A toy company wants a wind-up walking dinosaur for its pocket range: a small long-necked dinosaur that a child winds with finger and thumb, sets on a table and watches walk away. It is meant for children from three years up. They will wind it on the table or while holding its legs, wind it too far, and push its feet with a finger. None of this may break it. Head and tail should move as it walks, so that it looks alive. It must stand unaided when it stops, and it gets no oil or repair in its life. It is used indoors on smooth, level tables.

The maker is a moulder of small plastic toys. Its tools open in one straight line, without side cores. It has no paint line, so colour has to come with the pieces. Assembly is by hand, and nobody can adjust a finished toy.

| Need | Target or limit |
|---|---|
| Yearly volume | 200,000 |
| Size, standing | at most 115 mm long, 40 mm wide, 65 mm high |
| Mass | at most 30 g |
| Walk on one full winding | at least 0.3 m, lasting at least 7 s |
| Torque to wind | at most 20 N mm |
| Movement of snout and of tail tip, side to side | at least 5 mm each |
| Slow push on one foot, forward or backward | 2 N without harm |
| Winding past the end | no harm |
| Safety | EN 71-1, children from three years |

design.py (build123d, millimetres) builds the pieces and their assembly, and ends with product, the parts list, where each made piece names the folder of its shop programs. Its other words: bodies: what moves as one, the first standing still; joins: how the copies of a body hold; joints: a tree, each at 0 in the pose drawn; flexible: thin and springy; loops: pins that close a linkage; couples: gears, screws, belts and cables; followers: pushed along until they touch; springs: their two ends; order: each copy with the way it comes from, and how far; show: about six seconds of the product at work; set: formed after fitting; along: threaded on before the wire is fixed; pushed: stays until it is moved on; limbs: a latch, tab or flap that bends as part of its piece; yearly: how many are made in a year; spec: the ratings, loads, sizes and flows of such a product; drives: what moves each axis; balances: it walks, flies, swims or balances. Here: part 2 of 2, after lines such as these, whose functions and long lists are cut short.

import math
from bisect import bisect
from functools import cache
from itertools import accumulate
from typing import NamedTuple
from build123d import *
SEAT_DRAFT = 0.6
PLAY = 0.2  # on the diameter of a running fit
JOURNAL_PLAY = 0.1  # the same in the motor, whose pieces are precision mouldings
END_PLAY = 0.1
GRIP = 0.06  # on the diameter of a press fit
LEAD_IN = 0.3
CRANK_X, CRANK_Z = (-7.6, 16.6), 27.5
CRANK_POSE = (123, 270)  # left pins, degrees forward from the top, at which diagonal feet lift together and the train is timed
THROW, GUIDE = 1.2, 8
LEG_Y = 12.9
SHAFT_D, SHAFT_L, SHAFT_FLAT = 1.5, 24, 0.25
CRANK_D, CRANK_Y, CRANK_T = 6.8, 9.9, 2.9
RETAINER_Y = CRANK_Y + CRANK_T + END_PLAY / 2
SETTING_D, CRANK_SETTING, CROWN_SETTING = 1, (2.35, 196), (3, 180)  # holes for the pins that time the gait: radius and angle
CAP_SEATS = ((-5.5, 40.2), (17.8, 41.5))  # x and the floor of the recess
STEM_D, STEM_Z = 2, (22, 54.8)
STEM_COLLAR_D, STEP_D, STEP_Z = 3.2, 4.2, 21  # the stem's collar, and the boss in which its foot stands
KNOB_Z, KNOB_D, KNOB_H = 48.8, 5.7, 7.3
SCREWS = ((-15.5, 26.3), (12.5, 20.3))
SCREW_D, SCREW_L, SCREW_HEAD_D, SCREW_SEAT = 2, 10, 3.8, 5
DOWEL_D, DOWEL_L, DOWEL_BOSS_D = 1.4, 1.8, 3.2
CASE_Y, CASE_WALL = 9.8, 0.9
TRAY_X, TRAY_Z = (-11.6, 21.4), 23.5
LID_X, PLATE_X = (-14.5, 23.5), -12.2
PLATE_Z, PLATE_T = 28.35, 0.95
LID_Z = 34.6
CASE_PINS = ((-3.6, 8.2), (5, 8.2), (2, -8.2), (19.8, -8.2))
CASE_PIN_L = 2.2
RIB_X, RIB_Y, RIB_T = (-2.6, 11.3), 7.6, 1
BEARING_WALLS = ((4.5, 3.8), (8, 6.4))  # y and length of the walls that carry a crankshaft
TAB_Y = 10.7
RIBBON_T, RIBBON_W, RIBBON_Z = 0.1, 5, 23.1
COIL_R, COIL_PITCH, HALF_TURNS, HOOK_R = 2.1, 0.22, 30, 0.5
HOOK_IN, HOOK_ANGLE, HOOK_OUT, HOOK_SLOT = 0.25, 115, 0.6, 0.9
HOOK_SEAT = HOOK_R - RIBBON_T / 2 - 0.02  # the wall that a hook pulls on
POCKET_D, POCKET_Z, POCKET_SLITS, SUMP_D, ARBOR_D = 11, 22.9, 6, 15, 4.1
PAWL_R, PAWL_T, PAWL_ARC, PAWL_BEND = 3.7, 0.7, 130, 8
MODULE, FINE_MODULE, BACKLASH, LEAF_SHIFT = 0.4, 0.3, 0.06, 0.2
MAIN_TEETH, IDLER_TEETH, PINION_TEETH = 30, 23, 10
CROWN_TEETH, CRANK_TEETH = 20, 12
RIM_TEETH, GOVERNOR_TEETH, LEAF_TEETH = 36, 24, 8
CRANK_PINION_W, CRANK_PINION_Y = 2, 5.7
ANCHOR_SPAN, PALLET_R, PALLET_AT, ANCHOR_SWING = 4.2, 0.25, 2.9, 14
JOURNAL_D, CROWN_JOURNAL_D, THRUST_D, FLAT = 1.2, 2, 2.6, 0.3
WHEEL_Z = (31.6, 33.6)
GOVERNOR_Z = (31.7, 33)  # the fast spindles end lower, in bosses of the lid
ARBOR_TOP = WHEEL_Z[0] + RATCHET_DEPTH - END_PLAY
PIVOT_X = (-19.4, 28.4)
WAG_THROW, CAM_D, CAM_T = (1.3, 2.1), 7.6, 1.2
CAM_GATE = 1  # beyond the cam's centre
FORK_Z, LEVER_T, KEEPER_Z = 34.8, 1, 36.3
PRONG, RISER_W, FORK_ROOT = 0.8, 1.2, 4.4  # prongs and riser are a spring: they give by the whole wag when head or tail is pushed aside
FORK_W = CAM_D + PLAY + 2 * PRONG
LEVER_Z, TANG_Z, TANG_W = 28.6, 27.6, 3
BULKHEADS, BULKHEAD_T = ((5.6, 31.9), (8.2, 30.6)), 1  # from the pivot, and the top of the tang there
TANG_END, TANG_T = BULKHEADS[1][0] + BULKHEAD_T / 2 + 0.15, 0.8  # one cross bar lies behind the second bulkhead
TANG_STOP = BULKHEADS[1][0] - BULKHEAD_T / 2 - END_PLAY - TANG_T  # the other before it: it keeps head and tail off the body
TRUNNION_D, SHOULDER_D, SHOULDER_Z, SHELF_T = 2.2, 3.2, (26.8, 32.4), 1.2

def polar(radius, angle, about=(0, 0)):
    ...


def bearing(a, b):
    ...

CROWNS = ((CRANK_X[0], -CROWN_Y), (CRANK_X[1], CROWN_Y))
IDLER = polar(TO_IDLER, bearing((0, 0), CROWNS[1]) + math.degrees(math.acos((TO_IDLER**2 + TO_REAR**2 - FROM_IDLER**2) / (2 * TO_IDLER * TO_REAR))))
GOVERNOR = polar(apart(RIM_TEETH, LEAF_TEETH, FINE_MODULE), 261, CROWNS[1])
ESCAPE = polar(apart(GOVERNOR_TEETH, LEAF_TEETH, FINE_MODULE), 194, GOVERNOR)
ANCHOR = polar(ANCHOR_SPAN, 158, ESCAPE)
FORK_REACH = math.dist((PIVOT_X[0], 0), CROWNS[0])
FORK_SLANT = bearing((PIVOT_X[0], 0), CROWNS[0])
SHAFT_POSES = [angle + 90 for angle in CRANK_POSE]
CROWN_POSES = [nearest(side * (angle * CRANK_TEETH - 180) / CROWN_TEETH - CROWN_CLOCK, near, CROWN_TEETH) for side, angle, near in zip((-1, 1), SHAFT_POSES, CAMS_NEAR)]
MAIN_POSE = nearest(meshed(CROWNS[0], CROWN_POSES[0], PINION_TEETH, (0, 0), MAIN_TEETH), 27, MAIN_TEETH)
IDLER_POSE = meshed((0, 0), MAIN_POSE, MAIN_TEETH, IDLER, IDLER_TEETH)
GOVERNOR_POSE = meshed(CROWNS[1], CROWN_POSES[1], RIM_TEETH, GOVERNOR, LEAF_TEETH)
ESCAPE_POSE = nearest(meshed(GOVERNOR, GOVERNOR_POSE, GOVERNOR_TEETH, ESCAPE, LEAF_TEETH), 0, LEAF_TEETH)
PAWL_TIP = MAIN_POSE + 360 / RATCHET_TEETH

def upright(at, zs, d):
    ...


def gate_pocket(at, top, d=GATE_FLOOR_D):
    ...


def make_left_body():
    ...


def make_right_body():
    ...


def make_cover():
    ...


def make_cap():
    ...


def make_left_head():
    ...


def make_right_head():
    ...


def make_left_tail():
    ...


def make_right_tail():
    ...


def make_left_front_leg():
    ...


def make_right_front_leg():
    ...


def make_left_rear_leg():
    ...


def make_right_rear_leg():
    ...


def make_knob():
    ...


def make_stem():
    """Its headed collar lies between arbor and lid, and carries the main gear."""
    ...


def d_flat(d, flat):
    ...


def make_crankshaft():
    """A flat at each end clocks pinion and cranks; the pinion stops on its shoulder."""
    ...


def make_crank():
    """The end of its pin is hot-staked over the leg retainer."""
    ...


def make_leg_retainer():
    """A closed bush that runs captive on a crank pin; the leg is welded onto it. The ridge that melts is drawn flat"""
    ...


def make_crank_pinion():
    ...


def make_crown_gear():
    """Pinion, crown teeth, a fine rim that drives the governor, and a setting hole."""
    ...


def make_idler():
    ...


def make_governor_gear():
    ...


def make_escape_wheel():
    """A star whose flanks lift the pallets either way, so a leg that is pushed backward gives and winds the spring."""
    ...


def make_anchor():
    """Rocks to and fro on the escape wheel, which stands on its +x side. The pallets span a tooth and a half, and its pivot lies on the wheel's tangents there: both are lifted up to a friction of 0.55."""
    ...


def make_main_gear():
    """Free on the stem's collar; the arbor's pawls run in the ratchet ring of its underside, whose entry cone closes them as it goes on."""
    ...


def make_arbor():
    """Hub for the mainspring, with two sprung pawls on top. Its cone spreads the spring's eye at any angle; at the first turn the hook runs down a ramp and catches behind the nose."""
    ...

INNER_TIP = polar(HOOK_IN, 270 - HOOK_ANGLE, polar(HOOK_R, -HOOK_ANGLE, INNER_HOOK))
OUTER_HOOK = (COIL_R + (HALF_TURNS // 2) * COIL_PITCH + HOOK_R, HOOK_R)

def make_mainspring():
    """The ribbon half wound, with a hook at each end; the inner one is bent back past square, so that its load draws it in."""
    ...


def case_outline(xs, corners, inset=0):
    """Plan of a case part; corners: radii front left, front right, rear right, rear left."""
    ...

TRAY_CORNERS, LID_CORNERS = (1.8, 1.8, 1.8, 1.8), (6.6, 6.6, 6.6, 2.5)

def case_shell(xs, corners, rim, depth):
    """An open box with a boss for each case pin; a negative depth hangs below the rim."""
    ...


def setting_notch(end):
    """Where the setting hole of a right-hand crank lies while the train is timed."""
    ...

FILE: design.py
def make_motor_tray():
    floor, bearing_r = TRAY_Z + CASE_WALL, (SHAFT_D + JOURNAL_PLAY) / 2
    with BuildPart() as tray:
        add(case_shell(TRAY_X, TRAY_CORNERS, PLATE_Z, TRAY_Z - PLATE_Z))
        r, base = POCKET_D / 2, POCKET_Z - CASE_WALL
        with BuildSketch(Plane.XZ):  # the mainspring's pocket, sunk through the floor, and the step for the stem's foot
            Polygon((0, STEP_Z), (STEP_D / 2, STEP_Z), (STEP_D / 2 + 0.05, base), (SUMP_D / 2 - 0.05, base), (SUMP_D / 2, TRAY_Z), (r + CASE_WALL + 0.1, floor), (r + CASE_WALL + 0.05, PLATE_Z), (0, PLATE_Z), align=None)
        revolve(axis=Axis.Z)
        with BuildSketch(Plane.XY.offset(POCKET_Z)):  # overwound, the outer hook is drawn out of its slit and drops into the next
            Circle(r)
            with PolarLocations(0, POCKET_SLITS):
                wall, back, end = HOOK_SEAT, HOOK_SEAT + HOOK_SLOT, r + CASE_WALL + 0.2
                Polygon((r - 0.5, 0.15), (r - 0.05, 0.15), (OUTER_HOOK[0], wall), (end, wall), (end, back), (r - 0.5, back), align=None)
        extrude(amount=PLATE_Z - POCKET_Z + 0.5, taper=-SEAT_DRAFT, mode=Mode.SUBTRACT)
        with BuildSketch(Plane.XY.offset(PLATE_Z)):  # the idler's journal stands on this post
            with Locations(IDLER):
                Circle(JOURNAL_D / 2 + PLAY)
        extrude(amount=floor - PLATE_Z, taper=-SEAT_DRAFT)
        with BuildSketch(Plane.XY.offset(PLATE_Z)):  # the inner bearings carry the shafts where they are round
            for y, length in BEARING_WALLS:
                with Locations(*((x, side * (y + CASE_WALL / 2)) for x in CRANK_X for side in (-1, 1))):
                    Rectangle(length, CASE_WALL + 0.1)
        extrude(amount=floor - PLATE_Z - 0.1, taper=-SEAT_DRAFT)
        with BuildSketch(Plane.XY.offset(PLATE_Z)):
            with Locations(*CASE_PINS):
                Circle(DOWEL_D / 2 + GRIP / 2)
        extrude(amount=PLATE_T + CASE_PIN_L - 0.2)
        chamfer(tray.edges().group_by(Axis.Z)[-1], LEAD_IN)
        with BuildSketch(Plane.XZ):
            with Locations(*((x, CRANK_Z + 1) for x in CRANK_X)):
                SlotCenterToCenter(2, 2 * bearing_r, rotation=90)
        extrude(amount=CASE_Y, both=True, mode=Mode.SUBTRACT)
        with BuildSketch(Plane.XZ.offset(-CASE_Y)):  # notches for the cranks' setting pins
            with Locations(*((x, z + 1) for x, z in map(setting_notch, (0, 1)))):
                SlotCenterToCenter(2, SETTING_D + JOURNAL_PLAY, rotation=90)
        extrude(amount=CASE_WALL, mode=Mode.SUBTRACT)
        with BuildSketch(Plane.XZ):  # the stem's blind bearing
            bore, step = (STEM_D + JOURNAL_PLAY) / 2, STEM_Z[0] - END_PLAY
            Polygon((0, step), (bore, step), (bore, POCKET_Z - 0.2), (bore + 0.2, POCKET_Z), (0, POCKET_Z), align=None)
        revolve(axis=Axis.Z, mode=Mode.SUBTRACT)
    return tray.part


def make_partition():
    with BuildPart() as plate:
        with BuildSketch(Plane.XY.offset(PLATE_Z)):
            add(case_outline(LID_X, LID_CORNERS))
            split(bisect_by=Plane.YZ.offset(PLATE_X))
            with Locations((sum(RIB_X) / 2, 0)):  # tabs between the body's ribs
                RectangleRounded(RIB_X[1] - RIB_X[0] - RIB_T - 0.15, 2 * TAB_Y, 0.4)
            Circle(ARBOR_D / 2 + PLAY, mode=Mode.SUBTRACT)
            with Locations(*CROWNS, IDLER, GOVERNOR, ESCAPE, ANCHOR):
                Circle((JOURNAL_D + JOURNAL_PLAY) / 2, mode=Mode.SUBTRACT)
            with Locations(*(polar(CROWN_SETTING[0], CROWN_SETTING[1] + angle, at) for angle, at in zip(CROWN_POSES, CROWNS))):  # for the crowns' setting pins
                Circle((SETTING_D + JOURNAL_PLAY) / 2, mode=Mode.SUBTRACT)
            with Locations(*CASE_PINS):
                Circle(DOWEL_D / 2 + GRIP, mode=Mode.SUBTRACT)
            with Locations(*((x, math.copysign(CRANK_PINION_Y + CRANK_PINION_W / 2, y)) for x, y in CROWNS)):
                RectangleRounded(MODULE * (CRANK_TEETH + 2) + 0.4, CRANK_PINION_W + 0.8, 0.4, mode=Mode.SUBTRACT)
        extrude(amount=PLATE_T)
    return plate.part


def make_motor_lid():
    rim = PLATE_Z + PLATE_T
    with BuildPart() as lid:
        add(case_shell(LID_X, LID_CORNERS, rim, LID_Z - rim))
        add([upright(at, (rim, rim + CASE_PIN_L), DOWEL_D) for at in CASE_PINS], mode=Mode.SUBTRACT)
        roof, boss, fast = LID_Z - CASE_WALL, GOVERNOR_Z[1] + END_PLAY, (GOVERNOR, ESCAPE, ANCHOR)
        add([upright(at, (boss, roof), THRUST_D) for at in fast])
        for d, z, places in ((STEM_D, roof, [(0, 0)]), (CROWN_JOURNAL_D, roof, CROWNS), (JOURNAL_D, roof, [IDLER]), (JOURNAL_D, boss, fast)):
            with Locations(*(Pos(x, y, z) * Rot(180, 0, 0) for x, y in places)):
                CounterSinkHole((d + JOURNAL_PLAY) / 2, (d + JOURNAL_PLAY) / 2 + 0.2, 2 * CASE_WALL, 90)
    return lid.part


def wag_cam(throw):
    with BuildPart() as cam:
        with BuildSketch():
            with Locations((throw, 0)):
                Circle(CAM_D / 2)
            add(d_flat(CROWN_JOURNAL_D - GRIP, FLAT - GRIP / 2), mode=Mode.SUBTRACT)
        extrude(amount=CAM_T)
        add(gate_pocket((throw + CAM_GATE, 0), CAM_T), mode=Mode.SUBTRACT)
    return cam.part


def make_head_cam():
    return wag_cam(WAG_THROW[0])


def make_tail_cam():
    return wag_cam(WAG_THROW[1])


RAMP = ((0, LEVER_Z), (3.2, LEVER_Z), (FORK_ROOT, FORK_Z), (FORK_ROOT + 0.7, FORK_Z), (FORK_ROOT + 0.7, FORK_Z + LEVER_T), (3.4, FORK_Z + LEVER_T), (2.2, LEVER_Z + LEVER_T), (0, LEVER_Z + LEVER_T))


def make_wag_lever():
    """About its pivot: a springy fork on the cam's side, a stiff tang with two cross bars for the head or tail on the other."""
    slot = (CAM_D + PLAY) / 2
    near, far = FORK_ROOT + FORK_W / 2, FORK_REACH + WAG_THROW[1] + 0.8
    (first, high), (second, low) = BULKHEADS
    waist = LEVER_Z + LEVER_T
    with BuildPart() as lever:
        with BuildSketch(Plane.XY.offset(FORK_Z)):
            with Locations(((near + far) / 2 + 5, 0)):
                SlotCenterToCenter(far - near + 10, FORK_W)
                SlotCenterToCenter(far - near + 10, 2 * slot, mode=Mode.SUBTRACT)
            split(bisect_by=Plane.YZ.offset(far), keep=Keep.BOTTOM)
        extrude(amount=LEVER_T)
        with BuildSketch(Plane.XZ):
            Polygon(*RAMP, align=None)
        extrude(amount=RISER_W / 2, both=True)
        with BuildSketch(Plane.XZ.rotated((0, 0, 180 - FORK_SLANT))):
            Polygon((0, TANG_Z), (TANG_END, TANG_Z), (TANG_END, low), (second - BULKHEAD_T, low), (first + 0.7 * BULKHEAD_T, high), (0, high), align=None)
        extrude(amount=TANG_W / 2, both=True)
        with Locations(*(Pos(0, 0, TANG_Z) * Rot(0, 0, 180 - FORK_SLANT) * Pos(reach, 0, 0) for reach in (TANG_STOP, TANG_END))):
            Box(TANG_T, TANG_W + 1, waist - TANG_Z, align=(Align.MIN, Align.CENTER, Align.MIN))
        r, (foot, top) = TRUNNION_D / 2, SHOULDER_Z
        with BuildSketch(Plane.XZ):
            Polygon((0, foot - 1.4), (r, foot - 1.4), (r, foot), (SHOULDER_D / 2 - 0.05, foot), (SHOULDER_D / 2, waist), (SHOULDER_D / 2 - 0.05, top), (r, top), (r, top + 1.4), (0, top + 1.4), align=None)
        revolve(axis=Axis.Z)
    return lever.part


def make_screw():
    """Pan-head screw for plastics, 2 x 10; its thread is left plain"""
    r, head = SCREW_D / 2, SCREW_HEAD_D / 2
    with BuildPart() as screw:
        with BuildSketch(Plane.XZ):
            Polygon((0, -SCREW_L), (0.2, -SCREW_L), (r, 1.6 - SCREW_L), (r, 0), (head, 0), (head, 0.96), (1.3, 1.66), (0, 1.66), align=None)
        revolve(axis=Axis.Z)
        with BuildSketch(Plane.XY.offset(1.66)):
            Rectangle(2.2, 0.5)
            Rectangle(0.5, 2.2)
        extrude(amount=-0.9, mode=Mode.SUBTRACT)
    return screw.part


# Head and tail follow their cams
CAM_CENTRES = [polar(throw, angle, at) for throw, angle, at in zip(WAG_THROW, CROWN_POSES, CROWNS)]
FORK_POSES = [bearing((x, 0), centre) for x, centre in zip(PIVOT_X, CAM_CENTRES)]
WAG_POSES = [math.remainder(angle - FORK_SLANT, 180) for angle in FORK_POSES]
WAG_SWINGS = [math.degrees(math.asin(throw / FORK_REACH)) for throw in WAG_THROW]


def stood(at, angle, z=0):
    return Pos(*at, z) * Rot(0, 0, angle)


def wagged(end):
    return stood((PIVOT_X[end], 0), WAG_POSES[end]) * Pos(-PIVOT_X[end], 0, 0)


def across(end, y, side, angle):
    """On a crankshaft, with the piece's z pointing to that side and its x so many degrees forward from the top."""
    return Plane((CRANK_X[end], side * y, CRANK_Z), x_dir=(-math.sin(math.radians(angle)), 0, math.cos(math.radians(angle))), z_dir=(0, side, 0)).location


def pin_angle(end, side):
    return CRANK_POSE[end] + 90 * (side + 1)


def pin_at(end, side):
    x, z = polar(THROW, 90 + pin_angle(end, side), (CRANK_X[end], CRANK_Z))
    return x, side * LEG_Y, z


def leg_lean(end, side):
    x, _, z = pin_at(end, side)
    return 90 - bearing((x, z), (CRANK_X[end], CRANK_Z + GUIDE))


def leg_place(end, side):
    return Pos(pin_at(end, side)) * Rot(0, leg_lean(end, side), 0)


def retainer_place(end, side):
    return Plane(pin_at(end, side), x_dir=(0, 0, 1), z_dir=(0, side, 0)).offset(RETAINER_Y - LEG_Y).location


if __name__ == "__main__":
    crank, crankshaft, crank_pinion, crown, lever = make_crank(), make_crankshaft(), make_crank_pinion(), make_crown_gear(), make_wag_lever()
    cap, screw, retainer = make_cap(), make_screw(), make_leg_retainer()
    assembly = Compound(children=[
        make_right_body(),  # Right body-1
        make_left_body(),  # Left body-1
        make_cover(),  # Back cover-1
        *[Pos(x, 0, floor) * cap for x, floor in CAP_SEATS],  # Back cap
        *[Pos(x, -SCREW_SEAT, z) * Rot(90, 0, 0) * screw for x, z in SCREWS],  # Screw
        wagged(0) * make_left_head(),  # Left head-1
        wagged(0) * make_right_head(),  # Right head-1
        wagged(1) * make_left_tail(),  # Left tail-1
        wagged(1) * make_right_tail(),  # Right tail-1
        leg_place(0, -1) * make_left_front_leg(),  # Left front leg-1
        leg_place(0, 1) * make_right_front_leg(),  # Right front leg-1
        leg_place(1, -1) * make_left_rear_leg(),  # Left rear leg-1
        leg_place(1, 1) * make_right_rear_leg(),  # Right rear leg-1
        *[retainer_place(end, side) * retainer for end in (0, 1) for side in (-1, 1)],  # Leg retainer
        stood((0, 0), 15, KNOB_Z) * make_knob(),  # Knob-1
        Pos(0, 0, STEM_Z[0]) * make_stem(),  # Stem-1
        make_motor_tray(),  # Motor tray-1
        make_partition(),  # Partition-1
        make_motor_lid(),  # Motor lid-1
        Pos(0, 0, RIBBON_Z) * make_mainspring(),  # Mainspring-1
        make_arbor(),  # Arbor-1
        stood((0, 0), MAIN_POSE) * make_main_gear(),  # Main gear-1
        *[stood(at, angle) * crown for at, angle in zip(CROWNS, CROWN_POSES)],  # Crown gear
        stood(IDLER, IDLER_POSE) * make_idler(),  # Idler-1
        stood(GOVERNOR, GOVERNOR_POSE) * make_governor_gear(),  # Governor gear-1
        stood(ESCAPE, ESCAPE_POSE) * make_escape_wheel(),  # Escape wheel-1
        stood(ANCHOR, bearing(ANCHOR, ESCAPE)) * make_anchor(),  # Anchor-1
        *[across(end, -SHAFT_L / 2, 1, SHAFT_POSES[end]) * crankshaft for end in (0, 1)],  # Crankshaft
        *[across(end, CRANK_PINION_Y, 2 * end - 1, SHAFT_POSES[end]) * crank_pinion for end in (0, 1)],  # Crank pinion
        *[across(end, CRANK_Y, side, pin_angle(end, side)) * crank for end in (0, 1) for side in (-1, 1)],  # Crank
        stood(CROWNS[0], CROWN_POSES[0], LID_Z + END_PLAY) * make_head_cam(),  # Head cam-1
        stood(CROWNS[1], CROWN_POSES[1], LID_Z + END_PLAY) * make_tail_cam(),  # Tail cam-1
        *[stood((x, 0), angle) * lever for x, angle in zip(PIVOT_X, FORK_POSES)],  # Wag lever
    ])

PEARL, CLEAR, NATURAL = "#4668c4 plastic", "#0a8ad2 translucent plastic", "white plastic"  # the clear pieces are transparent ABS (MABS) with glitter
UP, LEFT, RIGHT = [0, 0, 1], [0, -1, 0], [0, 1, 0]
ENDS, SIDES = ("front", "rear"), {-1: "left", 1: "right"}
LEGS = [(end, side, f"{SIDES[side]} {ENDS[end]} leg") for end in (0, 1) for side in SIDES]
TO_CRANKS = MAIN_TEETH / PINION_TEETH * CROWN_TEETH / CRANK_TEETH  # step-up from the stem
TO_ESCAPE = MAIN_TEETH / PINION_TEETH * RIM_TEETH / LEAF_TEETH * GOVERNOR_TEETH / LEAF_TEETH
SWING_IN = (32, 5)  # head and tail, about their cams
SHOW_WIND = 6 * 360 / TO_CRANKS


def made(names, material, finish):
    return {name: {"folder": name.lower().replace(" ", "_"), "material": material, "finish": finish} for name in names}


def on_pivot(name, at, **more):
    return {"name": name, "type": "hinge", "on": "frame", "moves": name, "at": [*at, WHEEL_Z[0]], "axis": UP, **more}


def put(*copies, way=UP, travel=15):
    return {"put": list(copies), "from": way, "travel": travel}


def crankshaft_steps(end):
    return [
        {"put": [f"Crankshaft-{end + 1}"]},
        put(f"Crank pinion-{end + 1}", way=[0, 2 * end - 1, 0]),
        put(f"Crank-{2 * end + 1}", way=LEFT),
        put(f"Crank-{2 * end + 2}", way=RIGHT),
        put(f"Leg retainer-{2 * end + 1}", way=LEFT),  # greased; the pin is then staked over it
        put(f"Leg retainer-{2 * end + 2}", way=RIGHT),
    ]


def wagging_steps(end, name):
    return [{"put": [f"Right {name}-1"]}, put(f"Wag lever-{end + 1}", way=LEFT), put(f"Left {name}-1", way=LEFT)]


def swung_in(end, name):
    """Head or tail goes into the right body half, which lies on its side: the fork slides onto the cam, then it swings down into its pivot."""
    angle = (1 - 2 * end) * SWING_IN[end]
    return {"put": [f"@{name}"], "turn": {"at": [*CAM_CENTRES[end], FORK_Z], "axis": UP, "angle": angle}, "path": [[*polar(-7, FORK_POSES[end] + angle), 0], [0, -25, 0]]}


product = {
    "name": "Wind-up walking dinosaur",
    "yearly": 200000,
    "pieces": {
        **made(("Right body", "Left body", "Back cover"), "ABS", PEARL),
        **made(("Back cap", "Leg retainer", "Left head", "Right head", "Left tail", "Right tail", *(name.capitalize() for *_, name in LEGS)), "ABS", CLEAR),
        **made(("Knob",), "acetal (POM)", "#d42a1e plastic"),
        **made(("Motor tray", "Partition", "Motor lid", "Wag lever"), "acetal (POM)", NATURAL),
        **made(("Arbor",), "PA6", NATURAL),
        **made(("Main gear", "Crown gear", "Idler", "Governor gear", "Escape wheel", "Anchor", "Crank pinion", "Head cam"), "acetal (POM)", NATURAL),
        **made(("Tail cam",), "acetal (POM)", "grey plastic"),  # told from the head cam by its colour
        "Crank": {"folder": "crank", "material": "acetal (POM)", "finish": NATURAL, "set": True},
        **made(("Stem", "Crankshaft"), "steel C45", "nickel"),
        "Mainspring": {"folder": "mainspring", "material": "spring steel", "finish": "steel", "flexible": True},  # clock-spring strip C100S+QT of 1900 MPa
        "Screw": {"bought": f"TAPPING {SCREW_D}x{SCREW_L}"},
    },
    "bodies": {
        "frame": ["Right body-1", "Left body-1"],
        "main gear": ["Main gear-1"],
        "stem": ["Stem-1", "Arbor-1", "Knob-1"],
        "front crown": ["Crown gear-1", "Head cam-1"],
        "rear crown": ["Crown gear-2", "Tail cam-1"],
        "idler": ["Idler-1"],
        "governor": ["Governor gear-1"],
        "escape wheel": ["Escape wheel-1"],
        "anchor": ["Anchor-1"],
        "front crankshaft": ["Crankshaft-1", "Crank pinion-1", "Crank-1", "Crank-2"],
        "rear crankshaft": ["Crankshaft-2", "Crank pinion-2", "Crank-3", "Crank-4"],
        **{name: [f"{name.capitalize()}-1", f"Leg retainer-{n}"] for n, (*_, name) in enumerate(LEGS, 1)},
        "head": ["Left head-1", "Right head-1", "Wag lever-1"],
        "tail": ["Left tail-1", "Right tail-1", "Wag lever-2"],
    },
    "joins": [
        ["Motor tray-1", "Motor lid-1", "press"],  # the body's ribs then keep the case shut
        ["Arbor-1", "Stem-1", "press"],
        ["Knob-1", "Stem-1", "press"],
        ["Head cam-1", "Crown gear-1", "press"],  # a flat drives each cam, and the body keeps it down
        ["Tail cam-1", "Crown gear-2", "press"],
        *([f"Crank pinion-{n}", f"Crankshaft-{n}", "press"] for n in (1, 2)),
        *([f"Crank-{n}", f"Crankshaft-{(n + 1) // 2}", "press"] for n in (1, 2, 3, 4)),
        *([f"Back cap-{n}", f"{half} body-1", "glue"] for n in (1, 2) for half in ("Left", "Right")),  # cemented, so that no child pulls them off
        ["Left head-1", "Right head-1", "glue"],
        ["Left tail-1", "Right tail-1", "glue"],
        *([f"{name.capitalize()}-1", f"Leg retainer-{n}", "weld"] for n, (*_, name) in enumerate(LEGS, 1)),  # ultrasonic, with the crank as its anvil
    ],
    "joints": [
        on_pivot("main gear", (0, 0)),
        on_pivot("stem", (0, 0), on="main gear", holds_by=["pawl 1", "Main gear-1"]),  # the pawls let it turn on the gear clockwise only
        on_pivot("front crown", CROWNS[0]),
        on_pivot("idler", IDLER),
        on_pivot("rear crown", CROWNS[1]),
        on_pivot("governor", GOVERNOR),
        on_pivot("escape wheel", ESCAPE),
        on_pivot("anchor", ANCHOR, range=[-ANCHOR_SWING, ANCHOR_SWING]),  # no banking pins: the wheel's teeth end its swing
        *({"name": f"{name} crankshaft", "type": "hinge", "on": "frame", "moves": f"{name} crankshaft", "at": [x, 0, CRANK_Z], "axis": LEFT} for name, x in zip(ENDS, CRANK_X)),
        *({"name": name, "type": "hinge", "on": f"{ENDS[end]} crankshaft", "moves": name, "at": pin_at(end, side), "axis": LEFT} for end, side, name in LEGS),
        *(on_pivot(name, (x, 0), range=[-swing - pose, swing - pose]) for name, x, swing, pose in zip(("head", "tail"), PIVOT_X, WAG_SWINGS, WAG_POSES)),  # the cams' throw sets these ranges
    ],
    "loops": [
        *({"between": [name, "frame"], "type": "slot", "at": [CRANK_X[end], side * LEG_Y, CRANK_Z + GUIDE], "axis": LEFT, "along": [polar(1, 90 - leg_lean(end, side))[0], 0, polar(1, 90 - leg_lean(end, side))[1]]} for end, side, name in LEGS),
        *({"between": [name, f"{ENDS[end]} crown"], "type": "slot", "at": [*CAM_CENTRES[end], FORK_Z + LEVER_T / 2], "axis": UP, "along": [*polar(1, FORK_POSES[end]), 0]} for end, name in enumerate(("head", "tail"))),
    ],
    "couples": [  # the power runs from the main gear; the train is listed from the escape wheel, which sets its pace
        {"follows": "governor", "drive": "escape wheel", "ratio": -LEAF_TEETH / GOVERNOR_TEETH, "between": ["Governor gear-1", "Escape wheel-1"]},
        {"follows": "rear crown", "drive": "governor", "ratio": -LEAF_TEETH / RIM_TEETH, "between": ["Crown gear-2", "Governor gear-1"]},
        {"follows": "idler", "drive": "rear crown", "ratio": -PINION_TEETH / IDLER_TEETH, "between": ["Idler-1", "Crown gear-2"]},
        {"follows": "main gear", "drive": "idler", "ratio": -IDLER_TEETH / MAIN_TEETH, "between": ["Main gear-1", "Idler-1"]},
        {"follows": "front crown", "drive": "main gear", "ratio": -MAIN_TEETH / PINION_TEETH, "between": ["Crown gear-1", "Main gear-1"]},
        {"follows": "front crankshaft", "drive": "front crown", "ratio": -CROWN_TEETH / CRANK_TEETH, "between": ["Crank pinion-1", "Crown gear-1"]},
        {"follows": "rear crankshaft", "drive": "rear crown", "ratio": CROWN_TEETH / CRANK_TEETH, "between": ["Crank pinion-2", "Crown gear-2"]},
    ],
    "limbs": [
        {
            "name": f"pawl {n}", "of": "Arbor-1", "axis": UP, "range": [0, PAWL_BEND],
            "box": [[min(way * 2.1, way * 4.8), -4.8, WHEEL_Z[0] - 0.1], [max(way * 2.1, way * 4.8), 4.8, WHEEL_Z[1]]],
            "at": [*polar(way * PAWL_R, PAWL_TIP - 110), (WHEEL_Z[0] + ARBOR_TOP) / 2],
        }
        for n, way in ((1, 1), (2, -1))
    ],
    "followers": [
        {"joint": "anchor", "between": ["Anchor-1", "Escape wheel-1"], "pushed": True},
        *({"joint": f"pawl {n}", "between": [f"pawl {n}", "Main gear-1"], "toward": -1} for n in (1, 2)),
    ],
    # The ribbon, half and fully wound; it acts between tray and arbor, and the pawls carry its torque to the gear
    "drives": [{"joint": "main gear", "by": ["Mainspring-1", "Main gear-1"], "rated": 0.0071, "peak": 0.0128, "speed": 180}],
    "balances": True,
    "springs": [{"copy": "Mainspring-1", "from": ["frame", [OUTER_HOOK[0] + HOOK_OUT, HOOK_R, RIBBON_Z + RIBBON_W / 2]], "to": ["stem", [*INNER_TIP, RIBBON_Z + RIBBON_W / 2]]}],
    "order": [
        {"group": "front crankshaft", "steps": crankshaft_steps(0)},
        {"group": "rear crankshaft", "steps": crankshaft_steps(1)},
        {"group": "stem", "steps": [{"put": ["Stem-1"]}, put("Arbor-1", way=[0, 0, -1])]},
        {"group": "head", "steps": wagging_steps(0, "head")},
        {"group": "tail", "steps": wagging_steps(1, "tail")},
        {"group": "works", "steps": [  # ribbon, journals, teeth, pallets and cams get a light silicone grease as they go in
            {"put": ["Motor tray-1"]},
            put("Mainspring-1"),  # wound down first and pushed in from a keeper ring
            put("@front crankshaft"),
            put("@rear crankshaft"),
            put("Partition-1"),  # two setting pins now hold the right-hand cranks in the tray's notches
            put("Crown gear-1", "Crown gear-2"),  # each pinned to the partition; all four pins come out once the main gear is in mesh
            put("Escape wheel-1"),
            put("Anchor-1"),
            put("Governor gear-1"),
            put("Idler-1"),
            put("@stem"),
            put("Main gear-1", travel=30),
            put("Motor lid-1", travel=30),
            put("Head cam-1", "Tail cam-1"),
        ]},
        {"put": ["Right body-1"]},
        put("@works", way=LEFT, travel=30),
        swung_in(0, "head"),
        swung_in(1, "tail"),
        put("Left body-1", way=LEFT, travel=20),
        put("Screw-1", "Screw-2", way=LEFT, travel=20),
        put("Back cover-1", travel=25),
        put("Back cap-1", "Back cap-2"),
        *(put(f"{name.capitalize()}-1", way=[0, side, 0]) for _, side, name in LEGS),  # pegs and pads greased
        put("Knob-1"),
    ],
    "show": [{"move": {"stem": -SHOW_WIND}, "seconds": 2.5}, {"move": {"escape wheel": SHOW_WIND * TO_ESCAPE}, "seconds": 3.5, "steady": True}],
    "spec": {"size": [100, 35, 57], "grams": 22.5},
}
